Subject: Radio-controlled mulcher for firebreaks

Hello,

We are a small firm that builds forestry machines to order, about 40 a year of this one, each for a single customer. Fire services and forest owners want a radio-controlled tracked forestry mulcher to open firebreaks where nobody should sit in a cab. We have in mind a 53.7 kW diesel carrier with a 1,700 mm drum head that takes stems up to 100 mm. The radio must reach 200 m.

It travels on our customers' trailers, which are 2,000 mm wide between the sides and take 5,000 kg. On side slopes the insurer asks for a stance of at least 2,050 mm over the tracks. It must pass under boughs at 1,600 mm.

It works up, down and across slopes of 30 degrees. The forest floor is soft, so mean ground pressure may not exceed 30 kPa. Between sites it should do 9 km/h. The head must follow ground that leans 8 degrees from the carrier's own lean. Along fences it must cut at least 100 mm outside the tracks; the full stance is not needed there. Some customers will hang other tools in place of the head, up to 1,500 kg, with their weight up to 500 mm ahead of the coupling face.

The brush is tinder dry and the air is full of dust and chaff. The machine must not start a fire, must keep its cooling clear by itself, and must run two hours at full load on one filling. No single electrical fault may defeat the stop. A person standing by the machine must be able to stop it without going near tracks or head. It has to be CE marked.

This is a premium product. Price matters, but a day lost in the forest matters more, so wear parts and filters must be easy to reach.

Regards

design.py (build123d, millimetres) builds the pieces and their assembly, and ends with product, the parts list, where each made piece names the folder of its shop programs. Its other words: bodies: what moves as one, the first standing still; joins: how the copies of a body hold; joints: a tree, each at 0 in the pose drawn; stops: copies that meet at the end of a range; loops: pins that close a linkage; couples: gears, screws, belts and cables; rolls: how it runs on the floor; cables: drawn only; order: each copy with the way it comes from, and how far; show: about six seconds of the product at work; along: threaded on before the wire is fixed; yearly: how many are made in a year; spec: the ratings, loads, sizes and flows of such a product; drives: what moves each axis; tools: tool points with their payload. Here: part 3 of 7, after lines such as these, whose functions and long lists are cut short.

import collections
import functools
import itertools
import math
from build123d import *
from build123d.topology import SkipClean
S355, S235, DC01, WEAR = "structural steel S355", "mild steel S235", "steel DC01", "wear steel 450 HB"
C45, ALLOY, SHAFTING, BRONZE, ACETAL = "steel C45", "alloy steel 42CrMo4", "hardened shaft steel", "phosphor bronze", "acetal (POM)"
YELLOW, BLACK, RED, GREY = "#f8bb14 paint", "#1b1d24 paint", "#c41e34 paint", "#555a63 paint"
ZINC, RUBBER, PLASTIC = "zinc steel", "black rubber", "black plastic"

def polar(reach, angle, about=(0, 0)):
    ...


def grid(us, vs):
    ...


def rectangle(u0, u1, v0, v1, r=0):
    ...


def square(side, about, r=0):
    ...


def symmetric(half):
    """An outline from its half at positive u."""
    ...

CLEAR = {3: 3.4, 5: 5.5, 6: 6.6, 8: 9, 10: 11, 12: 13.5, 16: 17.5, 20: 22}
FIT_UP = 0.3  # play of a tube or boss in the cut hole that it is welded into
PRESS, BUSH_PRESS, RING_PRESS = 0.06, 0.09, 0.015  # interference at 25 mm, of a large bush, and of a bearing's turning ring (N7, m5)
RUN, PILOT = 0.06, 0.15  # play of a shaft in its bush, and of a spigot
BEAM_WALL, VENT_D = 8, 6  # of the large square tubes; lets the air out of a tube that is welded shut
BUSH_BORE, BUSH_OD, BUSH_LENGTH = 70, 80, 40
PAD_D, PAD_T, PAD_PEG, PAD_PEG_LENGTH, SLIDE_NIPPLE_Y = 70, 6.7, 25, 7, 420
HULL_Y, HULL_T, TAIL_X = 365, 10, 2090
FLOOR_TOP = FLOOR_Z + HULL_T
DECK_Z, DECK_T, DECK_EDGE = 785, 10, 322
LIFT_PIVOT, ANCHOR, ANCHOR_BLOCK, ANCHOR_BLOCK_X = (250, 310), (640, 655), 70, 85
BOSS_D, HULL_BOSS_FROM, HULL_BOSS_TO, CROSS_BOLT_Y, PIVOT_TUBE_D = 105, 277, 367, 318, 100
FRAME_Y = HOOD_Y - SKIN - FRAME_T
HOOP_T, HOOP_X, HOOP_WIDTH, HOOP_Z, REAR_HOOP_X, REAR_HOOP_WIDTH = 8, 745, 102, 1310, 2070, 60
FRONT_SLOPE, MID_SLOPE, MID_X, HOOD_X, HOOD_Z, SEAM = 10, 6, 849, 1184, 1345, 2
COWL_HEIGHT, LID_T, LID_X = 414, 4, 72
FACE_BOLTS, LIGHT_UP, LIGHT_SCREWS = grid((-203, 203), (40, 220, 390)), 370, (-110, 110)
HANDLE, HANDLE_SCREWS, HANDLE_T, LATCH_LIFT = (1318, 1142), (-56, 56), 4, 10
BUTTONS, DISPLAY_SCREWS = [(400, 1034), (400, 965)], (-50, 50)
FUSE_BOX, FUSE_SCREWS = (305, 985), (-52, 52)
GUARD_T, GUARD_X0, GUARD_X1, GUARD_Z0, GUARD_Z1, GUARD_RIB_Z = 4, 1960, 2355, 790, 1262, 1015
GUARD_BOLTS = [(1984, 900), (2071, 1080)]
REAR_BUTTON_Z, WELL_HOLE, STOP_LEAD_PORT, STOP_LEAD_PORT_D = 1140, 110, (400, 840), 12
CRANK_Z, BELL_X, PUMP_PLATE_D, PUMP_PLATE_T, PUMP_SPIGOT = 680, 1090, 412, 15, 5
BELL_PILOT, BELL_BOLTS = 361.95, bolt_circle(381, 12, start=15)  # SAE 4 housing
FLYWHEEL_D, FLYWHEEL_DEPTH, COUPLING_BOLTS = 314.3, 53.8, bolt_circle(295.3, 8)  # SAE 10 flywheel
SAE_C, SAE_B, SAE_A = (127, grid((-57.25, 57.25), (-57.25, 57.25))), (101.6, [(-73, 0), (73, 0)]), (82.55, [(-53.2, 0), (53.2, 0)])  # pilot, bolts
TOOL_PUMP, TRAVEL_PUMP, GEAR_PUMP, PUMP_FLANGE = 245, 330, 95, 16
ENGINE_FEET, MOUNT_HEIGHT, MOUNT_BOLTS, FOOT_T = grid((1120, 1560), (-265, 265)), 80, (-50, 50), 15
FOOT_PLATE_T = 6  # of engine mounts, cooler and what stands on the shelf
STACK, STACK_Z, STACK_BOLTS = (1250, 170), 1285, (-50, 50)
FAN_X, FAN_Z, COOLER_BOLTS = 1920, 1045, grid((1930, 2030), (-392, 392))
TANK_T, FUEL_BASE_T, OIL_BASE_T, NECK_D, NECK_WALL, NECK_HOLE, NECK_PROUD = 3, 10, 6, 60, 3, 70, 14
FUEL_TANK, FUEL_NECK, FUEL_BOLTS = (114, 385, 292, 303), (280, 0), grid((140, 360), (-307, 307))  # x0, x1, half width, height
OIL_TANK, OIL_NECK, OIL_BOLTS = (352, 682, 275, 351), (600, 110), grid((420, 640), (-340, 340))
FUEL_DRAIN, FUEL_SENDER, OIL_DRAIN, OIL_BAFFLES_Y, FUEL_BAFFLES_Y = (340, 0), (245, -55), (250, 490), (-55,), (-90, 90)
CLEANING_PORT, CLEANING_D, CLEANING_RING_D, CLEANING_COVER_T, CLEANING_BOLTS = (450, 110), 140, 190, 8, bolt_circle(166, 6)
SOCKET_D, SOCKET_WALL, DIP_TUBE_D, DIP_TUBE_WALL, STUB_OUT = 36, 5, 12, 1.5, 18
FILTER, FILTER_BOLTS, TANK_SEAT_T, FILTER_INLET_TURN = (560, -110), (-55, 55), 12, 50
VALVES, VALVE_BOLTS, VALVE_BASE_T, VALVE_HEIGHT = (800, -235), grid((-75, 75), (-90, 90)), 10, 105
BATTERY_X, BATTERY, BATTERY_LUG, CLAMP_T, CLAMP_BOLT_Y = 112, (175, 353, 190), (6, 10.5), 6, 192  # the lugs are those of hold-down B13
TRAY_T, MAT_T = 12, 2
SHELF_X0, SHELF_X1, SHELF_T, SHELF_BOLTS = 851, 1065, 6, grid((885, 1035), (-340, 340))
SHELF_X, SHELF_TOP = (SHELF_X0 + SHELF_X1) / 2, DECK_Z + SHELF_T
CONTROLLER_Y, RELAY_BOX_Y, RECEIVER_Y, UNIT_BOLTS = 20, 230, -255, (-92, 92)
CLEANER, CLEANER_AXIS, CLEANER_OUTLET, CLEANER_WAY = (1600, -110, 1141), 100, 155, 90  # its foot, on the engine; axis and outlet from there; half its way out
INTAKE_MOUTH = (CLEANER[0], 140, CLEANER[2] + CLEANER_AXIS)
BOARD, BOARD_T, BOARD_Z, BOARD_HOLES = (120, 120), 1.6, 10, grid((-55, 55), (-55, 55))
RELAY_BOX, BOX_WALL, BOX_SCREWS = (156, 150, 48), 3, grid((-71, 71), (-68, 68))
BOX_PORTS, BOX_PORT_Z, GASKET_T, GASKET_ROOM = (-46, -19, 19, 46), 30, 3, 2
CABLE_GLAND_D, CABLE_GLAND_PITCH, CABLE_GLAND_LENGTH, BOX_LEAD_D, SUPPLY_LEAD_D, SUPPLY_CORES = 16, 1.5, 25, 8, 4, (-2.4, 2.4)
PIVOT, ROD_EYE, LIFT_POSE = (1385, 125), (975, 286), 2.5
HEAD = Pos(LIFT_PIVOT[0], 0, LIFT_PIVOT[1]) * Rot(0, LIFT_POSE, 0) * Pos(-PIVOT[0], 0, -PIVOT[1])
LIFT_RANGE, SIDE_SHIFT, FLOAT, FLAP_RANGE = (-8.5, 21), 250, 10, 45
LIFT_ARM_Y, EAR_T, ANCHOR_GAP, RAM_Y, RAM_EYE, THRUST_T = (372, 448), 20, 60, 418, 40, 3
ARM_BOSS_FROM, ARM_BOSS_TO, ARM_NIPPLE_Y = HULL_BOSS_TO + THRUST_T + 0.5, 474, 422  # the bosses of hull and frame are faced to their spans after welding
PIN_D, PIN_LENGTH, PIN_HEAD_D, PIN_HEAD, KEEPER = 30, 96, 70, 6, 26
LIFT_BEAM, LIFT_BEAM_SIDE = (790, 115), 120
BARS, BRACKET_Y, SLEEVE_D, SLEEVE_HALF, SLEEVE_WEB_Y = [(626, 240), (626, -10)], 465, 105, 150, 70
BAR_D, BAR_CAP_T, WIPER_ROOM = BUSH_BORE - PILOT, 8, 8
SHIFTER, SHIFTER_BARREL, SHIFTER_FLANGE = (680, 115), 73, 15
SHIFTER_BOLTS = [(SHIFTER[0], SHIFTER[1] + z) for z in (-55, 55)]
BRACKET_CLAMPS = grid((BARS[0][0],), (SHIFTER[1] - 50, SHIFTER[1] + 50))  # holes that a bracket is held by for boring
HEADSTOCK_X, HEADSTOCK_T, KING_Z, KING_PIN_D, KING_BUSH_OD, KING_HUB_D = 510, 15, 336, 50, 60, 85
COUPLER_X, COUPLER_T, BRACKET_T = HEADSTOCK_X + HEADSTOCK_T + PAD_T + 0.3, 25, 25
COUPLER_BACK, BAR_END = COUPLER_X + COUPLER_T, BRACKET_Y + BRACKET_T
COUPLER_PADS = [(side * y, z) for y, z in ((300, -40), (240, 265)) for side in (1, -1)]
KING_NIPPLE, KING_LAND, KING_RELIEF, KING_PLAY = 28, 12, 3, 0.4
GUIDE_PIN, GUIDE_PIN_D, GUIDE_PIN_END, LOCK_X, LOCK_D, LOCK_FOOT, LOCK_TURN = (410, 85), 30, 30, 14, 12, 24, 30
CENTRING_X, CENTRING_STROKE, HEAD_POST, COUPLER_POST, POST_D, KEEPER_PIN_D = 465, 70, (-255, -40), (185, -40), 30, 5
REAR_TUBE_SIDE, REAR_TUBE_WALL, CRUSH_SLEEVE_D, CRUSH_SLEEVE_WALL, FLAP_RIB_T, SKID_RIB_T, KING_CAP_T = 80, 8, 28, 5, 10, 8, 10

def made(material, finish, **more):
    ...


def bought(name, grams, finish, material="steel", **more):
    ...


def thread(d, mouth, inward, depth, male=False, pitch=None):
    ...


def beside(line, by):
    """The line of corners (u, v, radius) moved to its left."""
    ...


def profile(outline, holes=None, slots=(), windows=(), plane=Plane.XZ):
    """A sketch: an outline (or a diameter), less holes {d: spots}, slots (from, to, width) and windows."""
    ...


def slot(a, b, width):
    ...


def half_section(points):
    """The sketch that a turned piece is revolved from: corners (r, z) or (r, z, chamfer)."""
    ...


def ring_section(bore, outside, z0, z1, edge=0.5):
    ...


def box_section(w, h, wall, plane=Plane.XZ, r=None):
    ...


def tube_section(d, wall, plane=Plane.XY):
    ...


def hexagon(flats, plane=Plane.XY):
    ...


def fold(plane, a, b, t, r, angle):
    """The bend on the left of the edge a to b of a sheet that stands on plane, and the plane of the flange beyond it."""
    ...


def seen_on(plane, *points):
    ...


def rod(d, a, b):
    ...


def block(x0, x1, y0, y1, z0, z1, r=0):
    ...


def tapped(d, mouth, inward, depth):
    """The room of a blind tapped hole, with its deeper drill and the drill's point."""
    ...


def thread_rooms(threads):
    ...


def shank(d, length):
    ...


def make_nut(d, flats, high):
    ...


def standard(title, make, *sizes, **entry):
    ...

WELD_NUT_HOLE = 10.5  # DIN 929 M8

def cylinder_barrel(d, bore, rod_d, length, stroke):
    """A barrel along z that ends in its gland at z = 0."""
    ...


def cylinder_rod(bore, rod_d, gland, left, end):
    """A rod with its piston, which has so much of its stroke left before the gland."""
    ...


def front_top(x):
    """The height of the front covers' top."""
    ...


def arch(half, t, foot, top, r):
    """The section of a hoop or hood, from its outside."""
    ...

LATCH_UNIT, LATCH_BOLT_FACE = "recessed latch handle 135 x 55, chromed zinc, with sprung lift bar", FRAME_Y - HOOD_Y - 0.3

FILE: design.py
@bought(LATCH_UNIT, 70, "chrome", "zinc")
def make_latch_bar():  # its bolt drops behind the side frame
    with BuildPart() as part:
        extrude(profile(rectangle(LATCH_LIFT - 15, 1, -34, 34, 2), plane=Plane.XY.offset(-15)), 16)
        extrude(profile([(0, -14), (15, -14), (15, -10), (18 + LATCH_LIFT, -10, 2), (18 + LATCH_LIFT, 10, 2), (15, 10), (15, 14), (0, 14)],
                        plane=Plane.XY.offset(-15)), 15 + LATCH_BOLT_FACE)
    return part.part


@made(S235, YELLOW)
def make_radiator_guard():
    r = 8
    half, plane = FRAME_Y - GUARD_T - r, Plane((GUARD_X1, 0, 0), (0, -1, 0), (-1, 0, 0))
    back_slots = [((y, z0), (y, z1), 14) for y in range(-396, 397, 36)
                  for z0, z1 in ((GUARD_Z0 + 35, GUARD_RIB_Z - 30), (GUARD_RIB_Z + 35, GUARD_Z1 - 35))
                  if abs(y) > WELL_HOLE - 20 or not z0 < REAR_BUTTON_Z < z1]
    start, step = GUARD_X1 - GUARD_T - r, REAR_HOOP_X + REAR_HOOP_WIDTH + 6
    corners = [(start, GUARD_Z0), (GUARD_X0, GUARD_Z0), (GUARD_X0, 920), (2050, 1180), (step, 1180), (step, GUARD_Z1), (start, GUARD_Z1)]
    slots = [((x, z), polar(length, 56, (x, z))) for z, length,
             xs in ((830, 185, range(2020, 2230, 34)), (1050, 150, range(2130, 2240, 34)), (1200, 35, range(2170, 2300, 34))) for x in xs]
    with BuildPart() as part:
        extrude(profile(rectangle(-half, half, GUARD_Z0, GUARD_Z1), {WELL_HOLE: [(0, REAR_BUTTON_Z)]}, back_slots, plane=plane), GUARD_T)
        for a, b in (((-half, GUARD_Z0), (-half, GUARD_Z1)), ((half, GUARD_Z1), (half, GUARD_Z0))):
            bend, leaf = fold(plane, a, b, GUARD_T, r, 90)
            add(bend)
            flat = lambda points: seen_on(leaf, *((x, 0, z) for x, z in points))
            extrude(profile(flat(corners), {WELD_NUT_HOLE: flat(GUARD_BOLTS)}, [(*flat(ends), 13) for ends in slots], plane=leaf), GUARD_T)
    return part.part


@made(S235, YELLOW)
def make_guard_lid():  # roof and floor
    with BuildPart() as part:
        extrude(profile(rectangle(REAR_HOOP_X + REAR_HOOP_WIDTH + 6, GUARD_X1 + 12, -FRAME_Y - 10, FRAME_Y + 10, 12), plane=Plane.XY), GUARD_T)
    return part.part


@made(S235, YELLOW)
def make_guard_rib():
    start, gap, wide = 2090, 0.1, 18
    half = [(start, FRAME_Y + gap), (GUARD_X1 + gap, FRAME_Y + gap, 12), (GUARD_X1 + gap, -FRAME_Y - gap, 12), (start, -FRAME_Y - gap)]
    with BuildPart() as part:
        extrude(profile(half + beside(half, wide)[::-1], plane=Plane.XY), GUARD_T)
    return part.part


# ---------------------------------------------------------------- tanks
def tank_shell(tank, holes):
    x0, x1, half, high = tank
    with BuildPart() as part:
        extrude(profile(arch(half, TANK_T, 0, high, 9), plane=Plane.YZ.offset(x0)), x1 - x0)
        add([rod(d, (x, y, high - 10), (x, y, high)) for d, spots in holes.items() for x, y in spots], mode=Mode.SUBTRACT)
    return part.part


def tank_wall(tank, holes=None):
    half, high = tank[2] - TANK_T - 0.1, tank[3] - TANK_T - 0.1
    with BuildPart() as part:
        extrude(profile(symmetric([(half, 0), (half, high, 6)]), holes, plane=Plane.YZ), TANK_T / 2, both=True)
    return part.part


@made(S235, GREY)
def make_fuel_tank_base():
    x0, x1, _, _ = FUEL_TANK
    with BuildPart() as part:
        extrude(profile(rectangle(x0 - 4, x1 + 4, 2 - DECK_EDGE, DECK_EDGE - 2, 8), {10: FUEL_BOLTS, 22: [FUEL_DRAIN]}, plane=Plane.XY), FUEL_BASE_T)
    return part.part


FUEL_PORTS = [(235, 0), (235, 30)]  # the pick-up, in the middle of the floor, and the return, which keeps the well between the baffles full
OIL_PORTS = [(-25, 110), (40, 110), (150, 40), (-150, 275), (230, 19)]  # three suctions, the rotor motor's leak oil, and the drain


@made(S235, GREY)
def make_fuel_tank_shell():  # 45 litres
    return tank_shell(FUEL_TANK, {NECK_D - 10: [FUEL_NECK], DIP_TUBE_D + FIT_UP: FUEL_PORTS, 24: [FUEL_SENDER]})


@made(S235, GREY)
def make_fuel_tank_baffle():  # two make a well round pick-up and sender; it fills over the opening, and only a cut corner lets fuel out
    x0, x1, _, high = FUEL_TANK
    front, back, top = x0 + 1.5 * TANK_T + 0.1, x1 - 1.5 * TANK_T - 0.1, high - TANK_T - 0.1
    outline = [(front, 0), (back - 10, 0), (back, 10), (back, top - 20), (back - 20, top), (front + 20, top), (front, top - 20)]
    with BuildPart() as part:
        extrude(profile(outline, windows=[rectangle(front + 70, back - 70, top - 65, top - 25, 15)]), TANK_T / 2, both=True)
    return part.part


@made(S235, GREY)
def make_sender_boss():
    with BuildPart() as part:
        extrude(profile(48, {22: [(0, 0)]}, plane=Plane.XY), TANK_SEAT_T)
    return part.part


TANK_THREAD = [thread(22, (0, 0, 0), (0, 0, -1), 10, male=True)]


@bought("drain plug M22x1.5 with hexagon head and bonded seal", 70, ZINC, threads=TANK_THREAD)
def make_drain_plug():
    with BuildPart() as part:
        revolve(shank(22, 10), Axis.Z)
        extrude(profile(30, plane=Plane.XY), 3)
        extrude(hexagon(22, Plane.XY.offset(3)), 9)
    return part.part


@bought("level sender M22x1.5, 12 V, stem 290 mm, with bonded seal", 220, "stainless steel", "stainless steel", threads=TANK_THREAD)
def make_level_sender():
    with BuildPart() as part:
        revolve(half_section([(0, -290), (8, -290, 1), (8, -10), (11, -10, 0.6), (11, 0), (10, 0), (10, 24, 1), (0, 24)]), Axis.Z)
        extrude(hexagon(30), 10)
    return part.part


@made(S235, GREY)
def make_fuel_tank_end():
    return tank_wall(FUEL_TANK)


@made(S235, BLACK)
def make_oil_tank_base():
    x0, x1, _, _ = OIL_TANK
    with BuildPart() as part:
        extrude(profile(rectangle(x0 - 4, x1 + 4, -HULL_Y + 3, HULL_Y - 3, 8), {CLEAR[10]: OIL_BOLTS}, plane=Plane.XY), OIL_BASE_T)
    return part.part


@made(S235, BLACK)
def make_oil_tank_shell():  # 60 litres
    return tank_shell(OIL_TANK, {NECK_D - 10: [OIL_NECK], 82: [FILTER], CLEANING_D: [CLEANING_PORT]})


@made(S235, BLACK)
def make_filter_seat():
    with BuildPart() as part:
        extrude(profile(rectangle(-52, 52, -68, 68, 30), {82: [(0, 0)], 8: [(0, y) for y in FILTER_BOLTS]}, plane=Plane.XY), TANK_SEAT_T)
    return part.part


@made(S235, BLACK)
def make_cleaning_ring():
    with BuildPart() as part:
        extrude(profile(CLEANING_RING_D, {CLEANING_D: [(0, 0)], 8: CLEANING_BOLTS}, plane=Plane.XY), TANK_SEAT_T)
    return part.part


@made(S235, BLACK)
def make_cleaning_cover():  # bedded in flange sealant; it carries the level sender
    with BuildPart() as part:
        extrude(profile(CLEANING_RING_D, {22: [(0, 0)], CLEAR[8]: CLEANING_BOLTS}, plane=Plane.XY), CLEANING_COVER_T)
    return part.part


@made(S235, BLACK)
def make_oil_tank_front():
    return tank_wall(OIL_TANK)


@made(S235, BLACK)
def make_oil_tank_baffle():  # lengthwise: the return oil runs forward on its left, through the openings, and back to the suctions on its right
    x0, x1, _, high = OIL_TANK
    front, back, top = x0 + 1.5 * TANK_T + 0.1, x1 - 1.5 * TANK_T - 0.1, high - TANK_T - 0.1
    outline = [(front, 15), (front + 15, 0), (back, 0), (back, top), (front + 25, top), (front, top - 25)]  # the cut corners let dregs and air across
    with BuildPart() as part:
        extrude(profile(outline, {70: grid((front + 55,), (70, 155, 240))}), TANK_T / 2, both=True)
    return part.part


@made(S235, BLACK)
def make_oil_tank_back():
    return tank_wall(OIL_TANK, {SOCKET_D - 2 * SOCKET_WALL: OIL_PORTS})


FUEL_TANK_TOP, OIL_TANK_TOP = FLOOR_TOP + FUEL_BASE_T + FUEL_TANK[3], DECK_Z + OIL_BASE_T + OIL_TANK[3]
FUEL_NECK_TOP, OIL_NECK_TOP = (round(front_top(x)) + NECK_PROUD for x, _ in (FUEL_NECK, OIL_NECK))
OIL_BACK_X, FILTER_SEAT = OIL_TANK[1] - TANK_T / 2, Pos(*FILTER, OIL_TANK_TOP + TANK_SEAT_T)


@made(S235, GREY)
def make_fuel_neck():
    with BuildPart() as part:
        extrude(tube_section(NECK_D, NECK_WALL), FUEL_NECK_TOP - FUEL_TANK_TOP)
    return part.part


@made(S235, BLACK)
def make_oil_neck():
    with BuildPart() as part:
        extrude(tube_section(NECK_D, NECK_WALL), OIL_NECK_TOP - OIL_TANK_TOP)
    return part.part


@made(S235, BLACK)
def make_tank_socket():  # takes a hose's fitting; its pipe thread is left off
    with BuildPart() as part:
        extrude(tube_section(SOCKET_D, SOCKET_WALL), STUB_OUT)
    return part.part


@made(S235, GREY)
def make_dip_tube():  # ends just above the fuel tank's floor
    with BuildPart() as part:
        extrude(tube_section(DIP_TUBE_D, DIP_TUBE_WALL, Plane.XY.offset(STUB_OUT)), 12 - STUB_OUT - FUEL_TANK[3])
    return part.part


@bought("vented expanding filler cap with roll-over valve for 54 mm bore, NBR plug, quarter turn, with sunk grip bar", 110, PLASTIC, "rubber NBR")
def make_filler_cap():  # drawn turned tight, when the neck squeezes its three ribs by a fifth
    core, crest = NECK_D / 2 - NECK_WALL - 1.6, NECK_D / 2 - NECK_WALL + 0.4
    ribs = [(r, z + up) for z in (-20, -14, -8) for r, up in ((core, 0), (crest, 2), (crest, 3.5), (core, 4.5))]
    with BuildPart() as part:
        revolve(half_section([(0, -22), (core, -22, 1), *ribs, (core, 0), (33, 0), (33, 5, 2), (22, 5), (21, -14), (0, -14)]), Axis.Z)
        add(block(-4, 4, -23, 23, -15, 5))
    return part.part

@bought(f"rubber filler-neck grommet, {NECK_D} mm neck in a {NECK_HOLE} mm hole", 25, RUBBER, "rubber EPDM")
def make_neck_grommet():  # stays the neck and shuts the lid round it; 2 mm under the neck, and drawn as that bends it
    r, lip = NECK_HOLE / 2, NECK_HOLE / 2 + 5
    with BuildPart() as part:
        revolve(half_section([(0, -1.5), (lip, -1.5), (lip, 0), (r, 0), (r, LID_T), (lip, LID_T), (lip, LID_T + 1.5), (0, LID_T + 1.5)]), Axis.Z)
        add(Rot(0, FRONT_SLOPE, 0) * rod(NECK_D - 2, (0, 0, -20), (0, 0, 20)), mode=Mode.SUBTRACT)
    return part.part


@bought("tank-top return filter, 10 micron, 160 L/min, with O-ring, blockage switch and oil thermometer", 2400, GREY, "aluminium")
def make_return_filter():
    with BuildPart() as part:
        extrude(profile(slot((0, -45), (0, 45), 44), {CLEAR[8]: [(0, y) for y in FILTER_BOLTS]}, plane=Plane.XY), 9)
        revolve(half_section([(0, -220), (40, -220, 5), (40, 0), (46, 0), (46, 9), (43, 9), (43, 62, 6), (0, 62)]), Axis.Z)
        add([rod(36, (0, 0, 34), (62, 0, 34)), Rot(0, 0, FILTER_INLET_TURN) * rod(30, (0, 0, 34), (62, 0, 34))])  # inlets from the cooler and the valves
    return part.part


# ---------------------------------------------------------------- power pack. Engine and pumps are drawn about the crankshaft, from their flanges.
FOOT_Z = FLOOR_TOP + MOUNT_HEIGHT - CRANK_Z
ENGINE_THREADS = [*(thread(10, (0, y, z), (1, 0, 0), 22) for y, z in BELL_BOLTS),
                  *(thread(10, (FLYWHEEL_DEPTH, y, z), (1, 0, 0), 22) for y, z in COUPLING_BOLTS),
                  *(thread(8, (STACK[0] - BELL_X, STACK[1] + y, STACK_Z - CRANK_Z), (0, 0, -1), 16) for y in STACK_BOLTS),
                  *(thread(6, (CLEANER[0] + x - BELL_X, CLEANER[1], CLEANER[2] - CRANK_Z), (0, 0, -1), 14) for x in UNIT_BOLTS)]


@bought("diesel engine 53.7 kW at 2400 rpm, four cylinders, turbo, common rail, SAE 4 housing and SAE 10 flywheel, "
        "with starter, 12 V 80 A alternator, ECU, air cleaner bracket, and silencer in a lagged heat shield", 290000, GREY, "cast iron", threads=ENGINE_THREADS)
def make_engine():
    stack = (STACK[0] - BELL_X, STACK[1])
    with BuildPart() as part:
        add([rod(404, (0, 0, 0), (130, 0, 0)), block(125, 650, -150, 150, -90, 270, 15), block(170, 620, -130, 130, -200, -60, 25),
             block(140, 640, -125, 125, 250, 380, 10), block(250, 630, -95, 95, 350, 450, 28)])  # housing, block, sump, head, rocker cover
        add([block(640, 690, -190, 190, -90, 260, 18), rod(170, (685, 0, 0), (715, 0, 0)), rod(120, (685, 0, 200), (715, 0, 200))])  # gear case and pulleys
        add([rod(135, (545, -210, 220), (705, -210, 220)), rod(100, (120, -190, 50), (340, -190, 50)), rod(85, (400, -140, 150), (400, -235, 150))])  # alternator, starter, oil filter
        add([block(190, 520, -190, -115, 290, 360, 20), block(190, 600, 115, 180, 285, 345, 20), rod(150, (270, 215, 345), (330, 215, 345)),
             rod(130, (345, 215, 345), (400, 215, 345)), rod(60, (250, 215, 345), (440, 215, 345))])  # manifolds and turbo
        mouth, seat = (Vector(spot) - (BELL_X, 0, CRANK_Z) for spot in (INTAKE_MOUTH, CLEANER))
        pipe = [(435, 215, 345), (mouth.X, 215, 345), (mouth.X, 215, mouth.Z), mouth]
        add([*(rod(55, a, b) for a, b in zip(pipe, pipe[1:])), *(Pos(elbow) * Solid.make_sphere(29) for elbow in pipe[1:-1]),
             rod(24, (588, 0, -208), (588, 0, -195))])  # metal intake pipe, which keeps the hose from the turbo; drain plug
        add([rod(22, (seat.X + x, seat.Y, 370), seat + (x, 0, 0)) for x in UNIT_BOLTS])  # the air cleaner's posts
        add([rod(220, (135, -230, 478), (135, 230, 478)), block(stack[0] - 38, stack[0] + 38, stack[1] - 62, stack[1] + 62, 540, STACK_Z - CRANK_Z)])  # silencer and its outlet
        feet = [(x - BELL_X, y) for x, y in ENGINE_FEET]
        add([block(x - 28, x + 45, min(y * 0.45, y * 1.13), max(y * 0.45, y * 1.13), FOOT_Z, FOOT_Z + FOOT_T) for x, y in feet])
        add([rod(BELL_PILOT, (0, 0, 0), (FLYWHEEL_DEPTH, 0, 0)), *(rod(CLEAR[16], (x, y, FOOT_Z), (x, y, FOOT_Z + FOOT_T)) for x, y in feet),
             *thread_rooms(ENGINE_THREADS)], mode=Mode.SUBTRACT)
    return part.part


MOUNT_THREAD = [thread(16, (0, 0, MOUNT_HEIGHT), (0, 0, -1), 30)]


@bought("captive rubber engine mount, 150 kg, M16", 1300, BLACK, threads=MOUNT_THREAD)
def make_engine_mount():
    with BuildPart() as part:
        extrude(profile(rectangle(-40, 40, -66, 66, 15), {CLEAR[10]: [(0, y) for y in MOUNT_BOLTS]}, plane=Plane.XY), FOOT_PLATE_T)
        revolve(half_section([(0, 0), (34, 0), (30, 45), (37, 50), (37, MOUNT_HEIGHT, 8), (0, MOUNT_HEIGHT)]), Axis.Z)
        add(thread_rooms(MOUNT_THREAD), mode=Mode.SUBTRACT)
    return part.part


@bought("elastic flywheel coupling 400 Nm, SAE 10, splined hub for SAE C", 4800, PLASTIC, "steel")
def make_flywheel_coupling():
    with BuildPart() as part:
        extrude(profile(FLYWHEEL_D, {CLEAR[10]: COUPLING_BOLTS, 32: [(0, 0)]}, plane=Plane.YZ.offset(FLYWHEEL_DEPTH)), -10)
        extrude(tube_section(110, 39, Plane.YZ.offset(FLYWHEEL_DEPTH)), -FLYWHEEL_DEPTH)
    return part.part


@made(S355, GREY)
def make_pump_plate():  # centres the SAE C pump in the SAE 4 housing
    holes = {SAE_C[0] + RUN: [(0, 0)], CLEAR[12]: SAE_C[1]}
    with BuildPart() as part:
        extrude(profile(PUMP_PLATE_D, holes | {CLEAR[10]: BELL_BOLTS}, plane=Plane.YZ), -PUMP_PLATE_T)
        extrude(profile(BELL_PILOT - PILOT, holes, plane=Plane.YZ), PUMP_SPIGOT)
    return part.part


def pump(face, bolt_d, shaft, body, length, threads=(), socket=None):
    """A pump that stands forward of its flange: pilot, splined shaft (d, length), body (half width, half height), and a through-drive for the next."""
    pilot, spots = face
    wide, high = max(y for y, _ in spots) + 17, max(max(z for _, z in spots) + 17, pilot / 2 + 8)
    with BuildPart() as part:
        extrude(profile(rectangle(-wide, wide, -high, high, 16), {CLEAR[bolt_d]: spots}, plane=Plane.YZ), -PUMP_FLANGE)
        add([rod(pilot, (-1, 0, 0), (9, 0, 0)), rod(shaft[0], (0, 0, 0), (shaft[1], 0, 0)), rod(pilot - 6, (-70, 0, 0), (-1, 0, 0)),
             block(-length, -min(65, length / 2), -body[0], body[0], -body[1], body[1], 14)])
        if socket:
            add([block(-length + 40, -length + 130, -45, 45, -body[1] - 14, 20 - body[1], 6),
                 *(rod(36, (-length + 85, side * 45, 6 - body[1]), (-length + 85, side * (body[0] + 10), 6 - body[1])) for side in (1, -1))])  # control and solenoids, underneath
            for y in (y for y, z in spots if not z):  # a key reaches the screws of a two-bolt flange along these channels
                add(block(-length, -PUMP_FLANGE, *sorted((y - math.copysign(11, y), 2 * y)), -11, 11), mode=Mode.SUBTRACT)
            add([rod(socket[0], (-length, 0, 0), (10 - length, 0, 0)), rod(socket[1], (-length, 0, 0), (45 - length, 0, 0)), *thread_rooms(threads)],
                mode=Mode.SUBTRACT)
    return part.part


TOOL_PUMP_THREADS = [thread(12, (-TOOL_PUMP, y, z), (1, 0, 0), 24) for y, z in SAE_B[1]]
TRAVEL_PUMP_THREADS = [thread(10, (-TRAVEL_PUMP, y, z), (1, 0, 0), 20) for y, z in SAE_A[1]]


@bought("closed-loop axial piston pump 59 cm3, 380 bar, SAE C, 12 V proportional control, charge pump and relief valves", 42000, BLACK, "cast iron",
        threads=TOOL_PUMP_THREADS)
def make_tool_pump():
    return pump(SAE_C, 12, (32, 52), (100, 85), TOOL_PUMP, TOOL_PUMP_THREADS, (SAE_B[0], 25))


@bought("tandem closed-loop axial piston pump 2 x 35 cm3, 350 bar, SAE B, 12 V proportional controls", 52000, BLACK, "cast iron",
        threads=TRAVEL_PUMP_THREADS)
def make_travel_pump():
    return pump(SAE_B, 12, (25, 42), (95, 82), TRAVEL_PUMP, TRAVEL_PUMP_THREADS, (SAE_A[0], 16))


@bought("double gear pump 14 + 11 cm3, 250 bar, 280 bar intermittent, SAE A", 5500, GREY, "aluminium")
def make_gear_pump():
    return pump(SAE_A, 10, (16, 32), (38, 52), GEAR_PUMP)


@bought("spark arrester 70 mm, flanged", 900, "stainless steel", "stainless steel")
def make_spark_arrester():
    with BuildPart() as part:
        extrude(profile(rectangle(-37, 37, -61, 61, 20), {CLEAR[8]: [(0, y) for y in STACK_BOLTS], 64: [(0, 0)]}, plane=Plane.XY), 8)
        extrude(tube_section(70, 3), 95)
    return part.part


COOLER_UNIT = "hydraulic motor 8 cm3, drained inside, with reversing fan 460 mm, on its cooler pack with water and oil cores"


@bought(COOLER_UNIT, 44000, "#2c2e33 paint", "aluminium")
def make_cooler():  # about the fan's hub
    foot = DECK_Z - FAN_Z
    with BuildPart() as part:
        add([block(40, 140, -360, 360, foot + 4, -foot - 2, 6), block(-40, 45, -330, 330, -245, 245),
             block(-15, 135, -415, 415, foot, foot + FOOT_PLATE_T)])
        add([rod(470, (-40, 0, 0), (40, 0, 0)), *(block(132, 140, y, y + 14, -220, 220) for y in range(-330, 320, 28))], mode=Mode.SUBTRACT)
        add([block(-48, -40, -300, 300, -20, 20), block(-48, -40, -20, 20, -244, 244), rod(85, (-108, 0, 0), (-30.3, 0, 0))])  # spider and fan motor
        for d in range(110, 480, 26):  # finger guard
            extrude(tube_section(d, 4, Plane.YZ.offset(-40)), -4)
        add([rod(20.1, (-70, 0, 0), (-30, 0, 0)), *(rod(CLEAR[10], (x - FAN_X, y, foot), (x - FAN_X, y, foot + FOOT_PLATE_T))
                                                    for x, y in COOLER_BOLTS)], mode=Mode.SUBTRACT)
    return part.part


@bought(COOLER_UNIT, 2200, PLASTIC, "PA6")
def make_fan():
    with BuildPart() as part:
        add([rod(20, (-69.7, 0, 0), (0, 0, 0)), rod(130, (-30, 0, 0), (25, 0, 0))])
        add([Rot(360 * k / 7, 0, 0) * Rot(0, 0, 30) * block(-2, 2, -38, 38, 50, 226) for k in range(7)])
    return part.part


@bought("hydraulic valve block, 280 bar, two inlets, five 12 V proportional sections with port reliefs and load-holding valves, "
        "pilot valves for brakes and second speed, pressure sensor", 15000, GREY, "cast iron")
def make_valve_block():
    with BuildPart() as part:
        extrude(profile(rectangle(-95, 95, -104, 104, 10), {CLEAR[10]: VALVE_BOLTS}, plane=Plane.XY), VALVE_BASE_T)
        add([block(-92, 92, -42, 42, 5, VALVE_HEIGHT, 4), *(rod(30, (x, -75, 70), (x, 75, 70)) for x in range(-72, 73, 36))])
    return part.part


def shelf_foot(half_width):
    return profile(rectangle(-103, 103, -half_width, half_width, 10), {CLEAR[6]: [(x, 0) for x in UNIT_BOLTS]}, plane=Plane.XY)


@bought("air cleaner 6 inch with pre-separator and bracket", 2600, PLASTIC, "PP")
def make_air_cleaner():  # its lid faces the left hood door, and the element draws straight out there
    z = CLEANER_AXIS
    with BuildPart() as part:
        extrude(shelf_foot(30), FOOT_PLATE_T)
        add([block(-45, 45, -28, 28, 4, 40), rod(160, (0, -105, z), (0, 105, z)), rod(168, (0, -105, z), (0, -70, z)),
             rod(56, (0, -40, z), (115, -40, z)), rod(60, (0, 0, z), (0, CLEANER_OUTLET, z))])  # foot, body, lid, inlet and outlet
    return part.part


# ---------------------------------------------------------------- electrics
@made(S235, GREY)
def make_shelf():
    seats = [(SHELF_X + x, y) for y in (CONTROLLER_Y, RELAY_BOX_Y, RECEIVER_Y) for x in UNIT_BOLTS]
    with BuildPart() as part:
        extrude(profile(rectangle(SHELF_X0, SHELF_X1, -HULL_Y, HULL_Y, 10), {CLEAR[10]: SHELF_BOLTS, 6: seats}, plane=Plane.XY), SHELF_T)
    return part.part


@bought("mobile controller 12 V, IP67, CAN, 24 PWM outputs of 3 A, with two-axis tilt sensor", 1100, "aluminium", "aluminium")
def make_controller():
    with BuildPart() as part:
        extrude(shelf_foot(70), FOOT_PLATE_T)
        add([block(-80, 80, -68, 68, 3, 42, 3), *(block(-74, 74, y - 2, y + 2, 40, 50) for y in range(0, 64, 12)),
             block(-60, 60, -58, -22, 40, 62, 3)])
    return part.part


@bought("radio receiver 2.4 GHz, 200 m, 12 V, CAN, with two stop relays", 650, "#d8a018 plastic", "PA6")
def make_receiver():
    with BuildPart() as part:
        extrude(shelf_foot(45), FOOT_PLATE_T)
        add([block(-78, 78, -44, 44, 2, 55, 6), rod(26, (-40, 0, 50), (-40, 0, 68)), rod(14, (40, 0, 50), (40, 0, 68))])
    return part.part


def box_rim():
    long, wide, _ = RELAY_BOX
    return rectangle(-long / 2, long / 2, -wide / 2, wide / 2, 7)


def box_room(z):
    long, wide, _ = RELAY_BOX
    return profile(rectangle(BOX_WALL - long / 2, long / 2 - BOX_WALL, BOX_WALL - wide / 2, wide / 2 - BOX_WALL, 4), {15: BOX_SCREWS},
                   plane=Plane.XY.offset(z))


@made("PA12", PLASTIC)
def make_relay_box():  # the lid stops on four pips, with the gasket squeezed by a third
    long, _, high = RELAY_BOX
    with BuildPart() as part:
        extrude(shelf_foot(18), FOOT_PLATE_T)
        extrude(profile(box_rim(), plane=Plane.XY), high - GASKET_ROOM)
        extrude(box_room(BOX_WALL), high, mode=Mode.SUBTRACT)
        add([*(rod(8, (x, y, 1), (x, y, BOARD_Z)) for x, y in BOARD_HOLES), *(rod(7, (x, y, 1), (x, y, high)) for x, y in BOX_SCREWS)])
        add([*(rod(2.3, (x, y, 2), (x, y, BOARD_Z)) for x, y in BOARD_HOLES), *(rod(2.3, (x, y, high - 10), (x, y, high)) for x, y in BOX_SCREWS)],
            mode=Mode.SUBTRACT)
        add([rod(CABLE_GLAND_D + 0.4, (-long, y, BOX_PORT_Z), (long, y, BOX_PORT_Z)) for y in BOX_PORTS], mode=Mode.SUBTRACT)
    return part.part


def cable_gland(d, cores):
    """Drawn tightened: its seal grips the leads."""
    with BuildPart() as part:
        revolve(half_section([(0, -8), (CABLE_GLAND_D / 2, -8, 0.6), (CABLE_GLAND_D / 2, 0), (7.5, 0), (7.5, 6), (9.5, 6), (9.5, CABLE_GLAND_LENGTH, 3),
                              (0, CABLE_GLAND_LENGTH)]), Axis.Z)
        for z, high in ((0, 4), (6, 11)):
            extrude(hexagon(20, Plane.XY.offset(z)), high)
        add([rod(d, (0, y, -8), (0, y, CABLE_GLAND_LENGTH)) for y in cores], mode=Mode.SUBTRACT)
    return part.part


CABLE_GLAND_THREAD = [thread(CABLE_GLAND_D, (0, 0, 0), (0, 0, -1), 8, male=True, pitch=CABLE_GLAND_PITCH)]


@bought("cable gland M16x1.5, IP68, for 5 to 10 mm, with sealing ring", 7, PLASTIC, "PA6", threads=CABLE_GLAND_THREAD)
def make_cable_gland():
    return cable_gland(BOX_LEAD_D, (0,))


@bought("cable gland M16x1.5, IP68, two-hole insert for 2 x 4 mm, with sealing ring", 7, PLASTIC, "PA6", threads=CABLE_GLAND_THREAD)
def make_twin_gland():
    return cable_gland(SUPPLY_LEAD_D, SUPPLY_CORES)


@bought("gland lock nut M16x1.5", 2, PLASTIC, "PA6", threads=[thread(CABLE_GLAND_D, (0, 0, 0), (0, 0, 1), 5, pitch=CABLE_GLAND_PITCH)])
def make_gland_nut():
    return make_nut(CABLE_GLAND_D, 22, 5)


@made("foam", "black foam")
def make_relay_gasket():  # closed-cell
    with BuildPart() as part:
        extrude(profile(box_rim(), {7.4: BOX_SCREWS}, plane=Plane.XY), GASKET_T)
        extrude(box_room(0), GASKET_T, mode=Mode.SUBTRACT)
    return part.part


@made("acrylic", "clear")
def make_relay_lid():  # shows the fuses and the ready lamp
    with BuildPart() as part:
        extrude(profile(box_rim(), {CLEAR[3]: BOX_SCREWS}, plane=Plane.XY), BOX_WALL)
    return part.part


@made("FR4", "green")
def make_relay_board():  # fuses, the two stop relays, the start relay, and switches for lamp and horn
    with BuildPart() as part:
        extrude(profile(rectangle(-BOARD[0] / 2, BOARD[0] / 2, -BOARD[1] / 2, BOARD[1] / 2), {3.2: BOARD_HOLES}, plane=Plane.XY), BOARD_T)
    return part.part


def make_tapping_screw():
    with BuildPart() as part:
        revolve(half_section([(0, -9.5), (1.45, -9.5, 0.8), (1.45, 0), (2.8, 0), (2.8, 2.3, 1), (0, 2.3)]), Axis.Z)
    return part.part


tapping_screw = standard("Tapping screw", make_tapping_screw, bought="TAPPING 2.9x9.5", finish=ZINC)


def make_grommet(hole, wall, lip):
    r, bore = hole / 2, hole / 2 - 1.5
    with BuildPart() as part:
        revolve(half_section([(bore, -wall - 1.5), (r + lip, -wall - 1.5), (r + lip, -wall), (r, -wall), (r, 0), (r + lip, 0), (r + lip, 1.5),
                              (bore, 1.5)]), Axis.Z)
    return part.part


@functools.cache
def grommet(hole, wall):
    return standard(f"Grommet {hole}x{wall}", make_grommet, hole, wall, min(2, hole / 12),
                    bought=f"rubber grommet for a {hole} mm hole in a {wall} mm wall", material="rubber EPDM", finish=RUBBER)


@bought("starter battery 12 V 95 Ah AGM, size L5, with hold-down lugs and handle", 26000, PLASTIC, "PP")
def make_battery():
    long, wide, high = BATTERY
    with BuildPart() as part:
        add(block(-long / 2, long / 2, -wide / 2, wide / 2, 0, high, 4))
        add([block(40, long, y - 35, y + 35, high - 20, high + 1) for y in (-145, 145)], mode=Mode.SUBTRACT)
        add([block(-60, 60, y - BATTERY_LUG[0], y + BATTERY_LUG[0], BATTERY_LUG[1], 40) for y in (-wide / 2, wide / 2)], mode=Mode.SUBTRACT)
        add(block(-55, 5, -80, 80, high - 22, high + 1), mode=Mode.SUBTRACT)
        add(block(-34, -16, -82, 82, high - 7, high))  # the handle, folded down
        add([rod(18, (62, y, high - 21), (62, y, high - 2)) for y in (-145, 145)])
    return part.part


@made(S235, BLACK)
def make_battery_tray():
    long, wide = BATTERY[0] / 2 + 0.4, BATTERY[1] / 2 + 0.4
    with BuildPart() as part:
        extrude(profile(rectangle(-100, 100, -225, 225, 10), {8: [(0, y) for y in (-CLAMP_BOLT_Y, CLAMP_BOLT_Y)]},
                        windows=[rectangle(-long, long, -wide, wide, 3)], plane=Plane.XY), TRAY_T)
    return part.part


@made("rubber EPDM", RUBBER)
def make_battery_mat():  # the clamps squeeze it by a quarter
    long, wide = BATTERY[0] / 2 - 5, BATTERY[1] / 2 - 5
    with BuildPart() as part:
        extrude(profile(rectangle(-long, long, -wide, wide, 5), windows=[rectangle(8 - long, long - 8, 8 - wide, wide - 8, 5)],
                        plane=Plane.XY), MAT_T)
    return part.part


@made(S355, ZINC)
def make_battery_clamp():  # its toe bears on the battery's lug
    toe = BATTERY[1] / 2 - BATTERY_LUG[0] + 1
    with BuildPart() as part:
        extrude(profile(rectangle(toe, CLAMP_BOLT_Y + 25, -40, 40, 5), {CLEAR[8]: [(CLAMP_BOLT_Y, 0)]}, plane=Plane.XY), CLAMP_T)
    return part.part


@bought("covered fuse holder for two bolt-down fuses, with fuses of 300 A and 40 A", 240, PLASTIC, "PA6")
def make_fuse_box():
    with BuildPart() as part:
        extrude(profile(rectangle(-12, 12, -62, 62, 8), {CLEAR[6]: [(0, y) for y in FUSE_SCREWS]}, plane=Plane.XY), FOOT_PLATE_T)
        extrude(profile(rectangle(-36, 36, -42, 42, 5), plane=Plane.XY), 36)
    return part.part


PANEL_THREAD = [thread(22, (0, 0, 0), (0, 0, -1), 16, male=True)]


def panel_unit(knob, depth=36):
    """A unit for a 22 mm panel hole: what stands in front of the panel, and its threaded barrel."""
    with BuildPart() as part:
        revolve(half_section([(0, -depth), (9, -depth), (9, -16), (11, -16), (11, 0), *knob]), Axis.Z)
    return part.part


@bought("emergency stop button 22 mm, two break contacts 6 A, IP67", 70, "#d01820 plastic", "PA6", threads=PANEL_THREAD)
def make_stop_button():
    return panel_unit([(20, 0), (20, 16), (13, 18), (13, 30), (30, 32), (30, 42, 3), (15, 48), (0, 48)])


@bought("push button 22 mm, 12 V, IP67, stainless", 40, "chrome", "stainless steel", threads=PANEL_THREAD)
def make_push_button():
    return panel_unit([(14, 0), (13, 4), (9, 4), (9, 6, 1), (0, 6)])


@bought("key switch 22 mm, off-run-start, 12 V 20 A", 90, PLASTIC, "zinc", threads=PANEL_THREAD)
def make_key_switch():
    with BuildPart() as part:
        add([panel_unit([(19, 0), (18, 16, 2), (0, 16)]), block(-3, 3, -14, 14, 13, 42, 2)])
    return part.part


@bought("battery isolator 12 V 250 A, 22 mm barrel", 210, "#d01820 plastic", "PA6", threads=PANEL_THREAD)
def make_isolator():
    with BuildPart() as part:
        add([panel_unit([(28, 0), (28, 22, 3), (0, 22)]), block(-6, 6, -27, 27, 18, 42, 3)])
    return part.part


@bought("puck antenna 2.4 GHz, 22 mm stud", 90, PLASTIC, "ASA", threads=PANEL_THREAD)
def make_antenna():
    return panel_unit([(36, 0), (32, 14, 4), (0, 14)], 20)


DISPLAY_THREADS = [thread(5, (x, 0, 0), (0, 0, 1), 10) for x in DISPLAY_SCREWS]


@bought("engine display 4.3 inch, 12 V, CAN, IP67", 380, "#34323e plastic", "PC", threads=DISPLAY_THREADS)
def make_display():
    with BuildPart() as part:
        extrude(profile(rectangle(-76, 76, -55, 55, 8), plane=Plane.XY), 16)
        extrude(profile(rectangle(-64, 64, -40, 45, 2), plane=Plane.XY.offset(15)), 1, mode=Mode.SUBTRACT)
        add(rod(18, (0, 0, -16), (0, 0, 1)))
        add(thread_rooms(DISPLAY_THREADS), mode=Mode.SUBTRACT)
    return part.part


LIGHT_UNIT, LIGHT_THREADS = "LED light bar 12 V 36 W, IP67", [thread(6, (x, 0, 0), (0, 0, 1), 11) for x in LIGHT_SCREWS]


@bought(LIGHT_UNIT, 420, BLACK, "aluminium", threads=LIGHT_THREADS)
def make_light_bar():
    with BuildPart() as part:
        extrude(profile(rectangle(-155, 155, -23, 23, 5), plane=Plane.XY), 18)
        extrude(profile(rectangle(-135, 135, -9, 9, 4), plane=Plane.XY.offset(14)), 4, mode=Mode.SUBTRACT)
        add(thread_rooms(LIGHT_THREADS), mode=Mode.SUBTRACT)
    return part.part


@bought(LIGHT_UNIT, 30, "#f2ecd8 plastic", "PC")
def make_light_lens():
    with BuildPart() as part:
        extrude(profile(rectangle(-135, 135, -9, 9, 4), plane=Plane.XY.offset(14)), 4)
    return part.part


@bought("horn and tilt alarm 12 V 3 A, 110 dB, 22 mm stud", 260, PLASTIC, "steel", threads=PANEL_THREAD)
def make_horn():
    return panel_unit([(22, 0), (22, 14), (42, 18), (42, 34, 4), (18, 38), (0, 38)], 20)


def screw_coupling(stud, nut_flats, ferrule, length):
    """A bulkhead half with its hose half screwed on, along z from the bulkhead."""
    waist = nut_flats * 0.36
    with BuildPart() as part:
        revolve(half_section([(0, -50), (ferrule * 0.4, -50), (ferrule * 0.4, -24), (stud / 2, -24), (stud / 2, 0), (waist, 0), (waist, length - 85),
                              (ferrule / 2, length - 80), (ferrule / 2, length, 2), (0, length)]), Axis.Z)
        for flats, z, high in ((0.85, 0, 16), (0.85, 0.17, 22), (1, 0.29, 45), (0.9, 0.5, 20), (0.8, 0.62, 24)):
            extrude(hexagon(nut_flats * flats, Plane.XY.offset(z * length)), high * length / 300)
    return part.part


COUPLING_LENGTH, DRAIN_LENGTH, FLAP_COUPLING_LENGTH, SENSOR_PLUG_LENGTH = 305, 215, 130, 65


@bought("screw coupling 1 inch, 420 bar, bulkhead half and hose half with ferrule", 2600, ZINC,
        threads=[thread(36, (0, 0, 0), (0, 0, -1), 24, male=True)])
def make_tool_coupling():
    return screw_coupling(36, 66, 42, COUPLING_LENGTH)


@bought("screw coupling 1/2 inch, bulkhead half and hose half with ferrule", 900, ZINC, threads=[thread(27, (0, 0, 0), (0, 0, -1), 24, male=True)])
def make_drain_coupling():
    return screw_coupling(27, 50, 28, DRAIN_LENGTH)


@bought("screw coupling 1/4 inch, bulkhead half and hose half with ferrule", 260, ZINC, threads=[thread(22, (0, 0, 0), (0, 0, -1), 24, male=True)])
def make_flap_coupling():
    return screw_coupling(22, 32, 18, FLAP_COUPLING_LENGTH)


@bought("bulkhead socket 22 mm with keyed plug, 4 poles, IP67", 60, PLASTIC, "PA6", threads=PANEL_THREAD)
def make_sensor_socket():
    return panel_unit([(15, 0), (15, 6), (12, 6), (12, 12), (14, 12), (14, 32), (10, 34), (10, SENSOR_PLUG_LENGTH, 3), (0, SENSOR_PLUG_LENGTH)])


@bought("self-closing oil drain coupling 22 mm, bulkhead, with cap", 160, ZINC, threads=PANEL_THREAD)
def make_oil_drain():
    with BuildPart() as part:
        add(panel_unit([(13, 0), (13, 26, 2), (0, 26)]))
        extrude(hexagon(30), 8)
    return part.part


@bought("aluminium dust cap for a screw coupling, on a chain", 120, "aluminium", "aluminium")
def make_dust_cap():
    with BuildPart() as part:
        revolve(half_section([(0, 0), (30, 0, 3), (30, 18), (28, 18), (28, 24), (30, 24), (30, 72, 2), (25, 72), (25, 8), (0, 8)]), Axis.Z)
    return part.part


# ---------------------------------------------------------------- lift frame and coupler
ROD_EYE_PLACE = tuple((HEAD * Pos(ROD_EYE[0], 0, ROD_EYE[1])).position)[::2]
RAM_LENGTH, RAM_BARREL, RAM_PORTS, RAM_STROKE, RAM_LEFT = math.dist(ANCHOR, ROD_EYE_PLACE), 470, (105, 432), 144, 36.4  # its stroke's ends stop the lift
RAM_UNIT = f"hydraulic cylinder 63/35 x {RAM_STROKE} with stop tube, bronze-bushed eyes {PIN_D}, 250 bar, 280 bar intermittent"


def eye(d, bore, width, z):
    return profile(d, {bore: [(0, 0)]}, plane=Plane((0, width / 2, z), (1, 0, 0), (0, -1, 0)))


PORT_SEAT = 45
RAM_EYE_D = 60
RAM_THREADS = [*(thread(16, (PORT_SEAT, 0, z), (-1, 0, 0), 12) for z in RAM_PORTS), thread(8, (RAM_EYE_D / 2, 0, 0), (-1, 0, 0), 15)]
ROD_EYE_THREAD = [thread(8, (RAM_EYE_D / 2, 0, RAM_LENGTH), (-1, 0, 0), 15)]  # the M8 holes take grease nipples


@bought(RAM_UNIT, 7600, BLACK, threads=RAM_THREADS)
def make_lift_barrel():  # along z from its pin; +x is up
    with BuildPart() as part:
        with Locations((0, 0, RAM_BARREL)):
            add(Solid.revolve(cylinder_barrel(73, 63, 35, RAM_BARREL - 50, RAM_STROKE).face(), 360, Axis.Z))
        add(block(-20, 20, -20, 20, 20, 55))
        extrude(eye(RAM_EYE_D, PIN_D, RAM_EYE, 0), RAM_EYE)
        add([rod(26, (33, 0, z), (PORT_SEAT, 0, z)) for z in RAM_PORTS])
        add(thread_rooms(RAM_THREADS), mode=Mode.SUBTRACT)
    return part.part


ELBOW_HEIGHT, ELBOW_LENGTH = 62, 55


@bought("adjustable hydraulic elbow M16, with hose-burst valve in its stud, and hose end", 240, ZINC, threads=[thread(16, (PORT_SEAT, 0, 0), (-1, 0, 0), 10, male=True)])
def make_port_elbow():
    with BuildPart() as part:
        add([rod(16, (PORT_SEAT - 10, 0, 0), (PORT_SEAT + 1, 0, 0)), rod(20, (PORT_SEAT, 0, 0), (ELBOW_HEIGHT + 10, 0, 0)),
             rod(18, (ELBOW_HEIGHT, 0, 0), (ELBOW_HEIGHT, 0, -ELBOW_LENGTH))])
        extrude(hexagon(21, Plane((ELBOW_HEIGHT, 0, -22))), -16)
        extrude(hexagon(24, Plane.YZ.offset(PORT_SEAT)), 6)
    return part.part


@bought(RAM_UNIT, 5200, "chrome", threads=ROD_EYE_THREAD)
def make_lift_rod():
    with BuildPart() as part:
        revolve(cylinder_rod(63, 35, RAM_BARREL, RAM_LEFT, RAM_LENGTH - 22), Axis.Z)
        extrude(hexagon(44, Plane.XY.offset(RAM_LENGTH - 72)), 20)
        extrude(eye(RAM_EYE_D, PIN_D, RAM_EYE, RAM_LENGTH), RAM_EYE)
        add(thread_rooms(ROD_EYE_THREAD), mode=Mode.SUBTRACT)
    return part.part


@made(ALLOY, ZINC)
def make_cylinder_pin():
    with BuildPart() as part:
        revolve(half_section([(0, -PIN_LENGTH), ((PIN_D - RUN) / 2, -PIN_LENGTH, 1.5), ((PIN_D - RUN) / 2, 0), (PIN_HEAD_D / 2, 0),
                              (PIN_HEAD_D / 2, PIN_HEAD, 1), (0, PIN_HEAD)]), Axis.Z)
        add(rod(CLEAR[8], (-KEEPER, 0, 0), (-KEEPER, 0, PIN_HEAD)), mode=Mode.SUBTRACT)
    return part.part


@made(SHAFTING, "steel")
def make_pivot_pin():  # f7; its thread takes a puller
    with BuildPart() as part:
        extrude(profile(BUSH_BORE - RUN, plane=Plane.XY.offset(HULL_BOSS_FROM)), ARM_BOSS_TO - HULL_BOSS_FROM)
        add([rod(CLEAR[12], (-BOSS_D, 0, CROSS_BOLT_Y), (BOSS_D, 0, CROSS_BOLT_Y)), tapped(16, (0, 0, ARM_BOSS_TO), (0, 0, -1), 24)],
            mode=Mode.SUBTRACT)
    return part.part


@made(S355, BLACK)
def make_lift_arm():
    (x, z), half = LIFT_BEAM, (LIFT_BEAM_SIDE + FIT_UP) / 2
    front = x - half + 16
    outline = [(front, 20, 8), (PIVOT[0] + 75, PIVOT[1] - 75, 70), (PIVOT[0] + 75, PIVOT[1] + 75, 70), (1100, 215, 100), (1008, 340, 40),
               (928, 322, 40), (875, 210, 40), (front, 210, 8), (front, z + half), (x + half, z + half, 16), (x + half, z - half, 16),
               (front, z - half)]
    with BuildPart() as part:
        extrude(profile(outline, {BOSS_D + FIT_UP: [PIVOT], PIN_D: [ROD_EYE], 8: [(ROD_EYE[0] - KEEPER, ROD_EYE[1])]}), EAR_T / 2, both=True)
    return part.part


@made(S355, BLACK)
def make_arm_boss():
    with BuildPart() as part:
        revolve(ring_section(BUSH_OD, BOSS_D, ARM_BOSS_FROM, ARM_BOSS_TO, 1), Axis.Z)
        add(rod(8, (0, 0, ARM_NIPPLE_Y), (BOSS_D, 0, ARM_NIPPLE_Y)), mode=Mode.SUBTRACT)
    return part.part


@made(BRONZE, "bronze")
def make_pivot_washer():  # takes the head's side load between the bosses; the bush's grease leaves over it
    with BuildPart() as part:
        revolve(ring_section(BUSH_BORE + FIT_UP, BOSS_D, 0, THRUST_T), Axis.Z)
    return part.part


@made(S355, BLACK)
def make_lift_beam():
    with BuildPart() as part:
        extrude(box_section(LIFT_BEAM_SIDE, LIFT_BEAM_SIDE, BEAM_WALL), ARM_BOSS_TO + 2, both=True)
    return part.part


@made(S355, BLACK)
def make_sleeve_web():
    (x, top), (_, low) = BARS
    outline = [(x - 65, low - 65, 62), (x + 30, low - 65, 60), (875, 30, 25), (875, 200, 25), (x + 30, top + 65, 60), (x - 65, top + 65, 62)]
    with BuildPart() as part:
        extrude(profile(outline, {SLEEVE_D + FIT_UP: BARS, SHIFTER_BARREL + 2: [SHIFTER], 12: SHIFTER_BOLTS},
                        windows=[square(LIFT_BEAM_SIDE + FIT_UP, LIFT_BEAM, 16)]), EAR_T / 2, both=True)
    return part.part


@made(S355, BLACK)
def make_sleeve():  # the seats of both sleeves are bored parallel after welding
    seat, step = BUSH_OD / 2, SLEEVE_HALF - WIPER_ROOM - BUSH_LENGTH
    half = [(SLEEVE_D / 2, SLEEVE_HALF, 1), (seat, SLEEVE_HALF, 1), (seat, step), (seat - 2.5, step)]
    with BuildPart() as part:
        revolve(half_section([*((r, -z, *edge) for r, z, *edge in half[::-1]), *half]), Axis.Z)
        add(rod(8, (0, 0, 0), (SLEEVE_D, 0, 0)), mode=Mode.SUBTRACT)
    return part.part


@made(SHAFTING, "chrome")
def make_shift_bar():  # hard chromed; its ends lie in the brackets' bores
    with BuildPart() as part:
        extrude(profile(BAR_D, plane=Plane.XY), BAR_END, both=True)
        add([tapped(16, (0, 0, side * BAR_END), (0, 0, -side), 32) for side in (1, -1)], mode=Mode.SUBTRACT)
    return part.part


@made(S355, ZINC)
def make_bar_cap():
    with BuildPart() as part:
        extrude(profile(BUSH_BORE + 16, {CLEAR[16]: [(0, 0)]}, plane=Plane.XY), BAR_CAP_T)
    return part.part


@bought(f"rod wiper {BUSH_BORE}x{BUSH_OD}x{WIPER_ROOM} NBR, metal cased", 30, RUBBER, "rubber NBR")
def make_bar_wiper():
    lip, seat = BAR_D / 2, BUSH_OD / 2
    with BuildPart() as part:
        revolve(half_section([(lip + 1.5, 0), (seat, 0), (seat, WIPER_ROOM - 2), (lip + 2, WIPER_ROOM - 2), (lip + 1, WIPER_ROOM), (lip, WIPER_ROOM),
                              (lip, WIPER_ROOM - 1.5)]), Axis.Z)
    return part.part


SHIFTER_UNIT, SHIFTER_GLAND = "hydraulic cylinder 63/35 x 500, mid flange, 200 bar", 200  # its gland lies so far to the left
SHIFTER_THREAD = [thread(16, (0, 0, BRACKET_Y - SHIFTER_GLAND), (0, 0, -1), 32)]


@bought(SHIFTER_UNIT, 7200, BLACK)
def make_shift_barrel():
    seat = SLEEVE_WEB_Y + EAR_T - SHIFTER_GLAND
    with BuildPart() as part:
        revolve(cylinder_barrel(SHIFTER_BARREL, 63, 35, 2 * SIDE_SHIFT + 75, 2 * SIDE_SHIFT), Axis.Z)
        extrude(profile(rectangle(-38, 38, -70, 70, 14), {68: [(0, 0)], CLEAR[12]: [(0, z - SHIFTER[1]) for _, z in SHIFTER_BOLTS]},
                        plane=Plane.XY.offset(seat)), SHIFTER_FLANGE)
    return part.part


@bought(SHIFTER_UNIT, 4800, "chrome", threads=SHIFTER_THREAD)
def make_shift_rod():
    with BuildPart() as part:
        revolve(cylinder_rod(63, 35, 0, SIDE_SHIFT, BRACKET_Y - SHIFTER_GLAND), Axis.Z)
        add(thread_rooms(SHIFTER_THREAD), mode=Mode.SUBTRACT)
    return part.part


@made(S355, BLACK)
def make_coupler_plate():
    outline = symmetric([(BRACKET_Y + BRACKET_T + 8, -80, 20), (BRACKET_Y + BRACKET_T + 8, 300, 20), (60, 402, 60)])
    holes = {KING_PIN_D: [(0, KING_Z)], GUIDE_PIN_D + 1: [(side * GUIDE_PIN[0], GUIDE_PIN[1]) for side in (1, -1)], PAD_PEG: COUPLER_PADS,
             POST_D + FIT_UP: [COUPLER_POST]}
    with BuildPart() as part:
        extrude(profile(outline, holes, windows=[rectangle(y, y + 240, 20, 200, 40) for y in (-300, 60)], plane=Plane.YZ), COUPLER_T)
    return part.part


def shift_bracket(middle):
    """The bores of both brackets are bored in line after welding."""
    (x, top), (_, low) = BARS
    return [(COUPLER_BACK, low - 58), (x + 58, low - 58, 50), (x + 58, low + 45, 30), *middle, (x + 58, top - 45, 30), (x + 58, top + 58, 50),
            (COUPLER_BACK, top + 58)]


@made(S355, BLACK)
def make_right_bracket():  # its waist passes the shift cylinder
    with BuildPart() as part:
        extrude(profile(shift_bracket([(SHIFTER[0] - 47, SHIFTER[1] + z, 20) for z in (-35, 35)]), {BUSH_BORE: BARS, CLEAR[6]: BRACKET_CLAMPS}),
                BRACKET_T / 2, both=True)
    return part.part


@made(S355, BLACK)
def make_left_bracket():  # takes the shift cylinder's rod
    with BuildPart() as part:
        extrude(profile(shift_bracket([(SHIFTER[0] + 28, SHIFTER[1] - 30, 25), (SHIFTER[0] + 28, SHIFTER[1] + 30, 25)]),
                        {BUSH_BORE: BARS, CLEAR[16]: [SHIFTER], CLEAR[6]: BRACKET_CLAMPS}), BRACKET_T / 2, both=True)
    return part.part


KING_LENGTH = COUPLER_BACK - (HEADSTOCK_X + HEADSTOCK_T - BUSH_LENGTH) + THRUST_T + 0.1

@made(ALLOY, "steel")
def make_king_pin():  # along z, forward from the back of the coupler plate; its play lets the pads take the head's overhang
    seat, journal = (KING_PIN_D + PRESS) / 2, (KING_PIN_D - KING_PLAY) / 2
    with BuildPart() as part:
        revolve(half_section([(0, -14), (35, -14, 1), (35, 0), (seat, 0), (seat, COUPLER_T - 2), (journal, COUPLER_T), (journal, KING_LENGTH, 1),
                              (0, KING_LENGTH)]), Axis.Z)
        add(tapped(16, (0, 0, KING_LENGTH), (0, 0, -1), 30), mode=Mode.SUBTRACT)
    return part.part


@made(BRONZE, "bronze")
def make_thrust_washer():
    with BuildPart() as part:
        extrude(profile(KING_HUB_D - 5, {KING_PIN_D + FIT_UP: [(0, 0)]}, plane=Plane.XY), THRUST_T)
    return part.part


@made(S355, BLACK)
def make_king_cap():
    with BuildPart() as part:
        extrude(profile(KING_HUB_D - 5, {CLEAR[16]: [(0, 0)]}, plane=Plane.XY), KING_CAP_T)
    return part.part


@made(S355, BLACK)
def make_lock_boss():  # +y is up
    with BuildPart() as part:
        revolve(ring_section(GUIDE_PIN_D, 66, 0, 2 * LOCK_X, 1), Axis.Z)
        add(rod(LOCK_D + 0.5, (0, -LOCK_FOOT, LOCK_X), (0, 40, LOCK_X)), mode=Mode.SUBTRACT)
    return part.part


@made(ALLOY, ZINC)
def make_guide_pin():  # along z, rearward from the back of the coupler plate
    head, r = HEADSTOCK_X - 0.5 - COUPLER_BACK, GUIDE_PIN_D / 2 - 0.05
    with BuildPart() as part:
        revolve(half_section([(0, head - 7), (28, head - 7, 2), (28, head), (r, head), (r, GUIDE_PIN_END, 3), (0, GUIDE_PIN_END)]), Axis.Z)
        add([rod(LOCK_D + 0.5, (0, -40, LOCK_X), (0, 40, LOCK_X)), rod(10, (0, 0, LOCK_X), (0, 0, GUIDE_PIN_END))], mode=Mode.SUBTRACT)
    return part.part


def make_set_screw():  # keeps the lock lever from shaking out
    with BuildPart() as part:
        revolve(shank(10, 10), Axis.Z)
        extrude(hexagon(5), -4, mode=Mode.SUBTRACT)
    return part.part


set_screw = standard("Set screw", make_set_screw, bought="ISO4026 M10x10", finish=ZINC)


LOCK_STEM, LOCK_BEND, LOCK_GRIP, LOCK_RETURN = 250, 24, 30, 32


@made(S355, ZINC)
def make_lock_lever():
    top, far = LOCK_STEM + LOCK_BEND, 2 * LOCK_BEND + LOCK_GRIP
    with BuildPart() as part:
        with BuildLine(Plane.XZ):
            FilletPolyline((0, 0), (0, top), (far, top), (far, LOCK_STEM - LOCK_RETURN), radius=LOCK_BEND)
        with BuildSketch():
            Circle(LOCK_D / 2)
        sweep()
    return part.part


CENTRING_UNIT = f"double-acting centring strut with enclosed spring, 3.5 kN preload, {CENTRING_STROKE} mm each way, swivel eyes 16"
CENTRING_LENGTH, CENTRING_BARREL, CENTRING_EYE = math.dist(HEAD_POST, COUPLER_POST), 345, 20


@bought(CENTRING_UNIT, 5200, BLACK)
def make_centring_barrel():  # its preload holds the lifted head level with 1,300 Nm
    with BuildPart() as part:
        with Locations((0, 0, CENTRING_BARREL)):
            add(Solid.revolve(cylinder_barrel(70, 64, 22, CENTRING_BARREL - 25, 2 * CENTRING_STROKE).face(), 360, Axis.Z))
        add(block(-10, 10, -9, 9, 11, 28))
        extrude(eye(36, 16, CENTRING_EYE, 0), CENTRING_EYE)
    return part.part


@bought(CENTRING_UNIT, 1400, "chrome")
def make_centring_rod():
    with BuildPart() as part:
        revolve(cylinder_rod(64, 22, CENTRING_BARREL, CENTRING_STROKE, CENTRING_LENGTH - 20), Axis.Z)
        add(block(-8, 8, -7, 7, CENTRING_LENGTH - 22, CENTRING_LENGTH - 11))
        extrude(eye(36, 16, CENTRING_EYE, CENTRING_LENGTH), CENTRING_EYE)
    return part.part


KEEPER_PIN_Z = (CENTRING_EYE + KEEPER_PIN_D) / 2 + 0.3
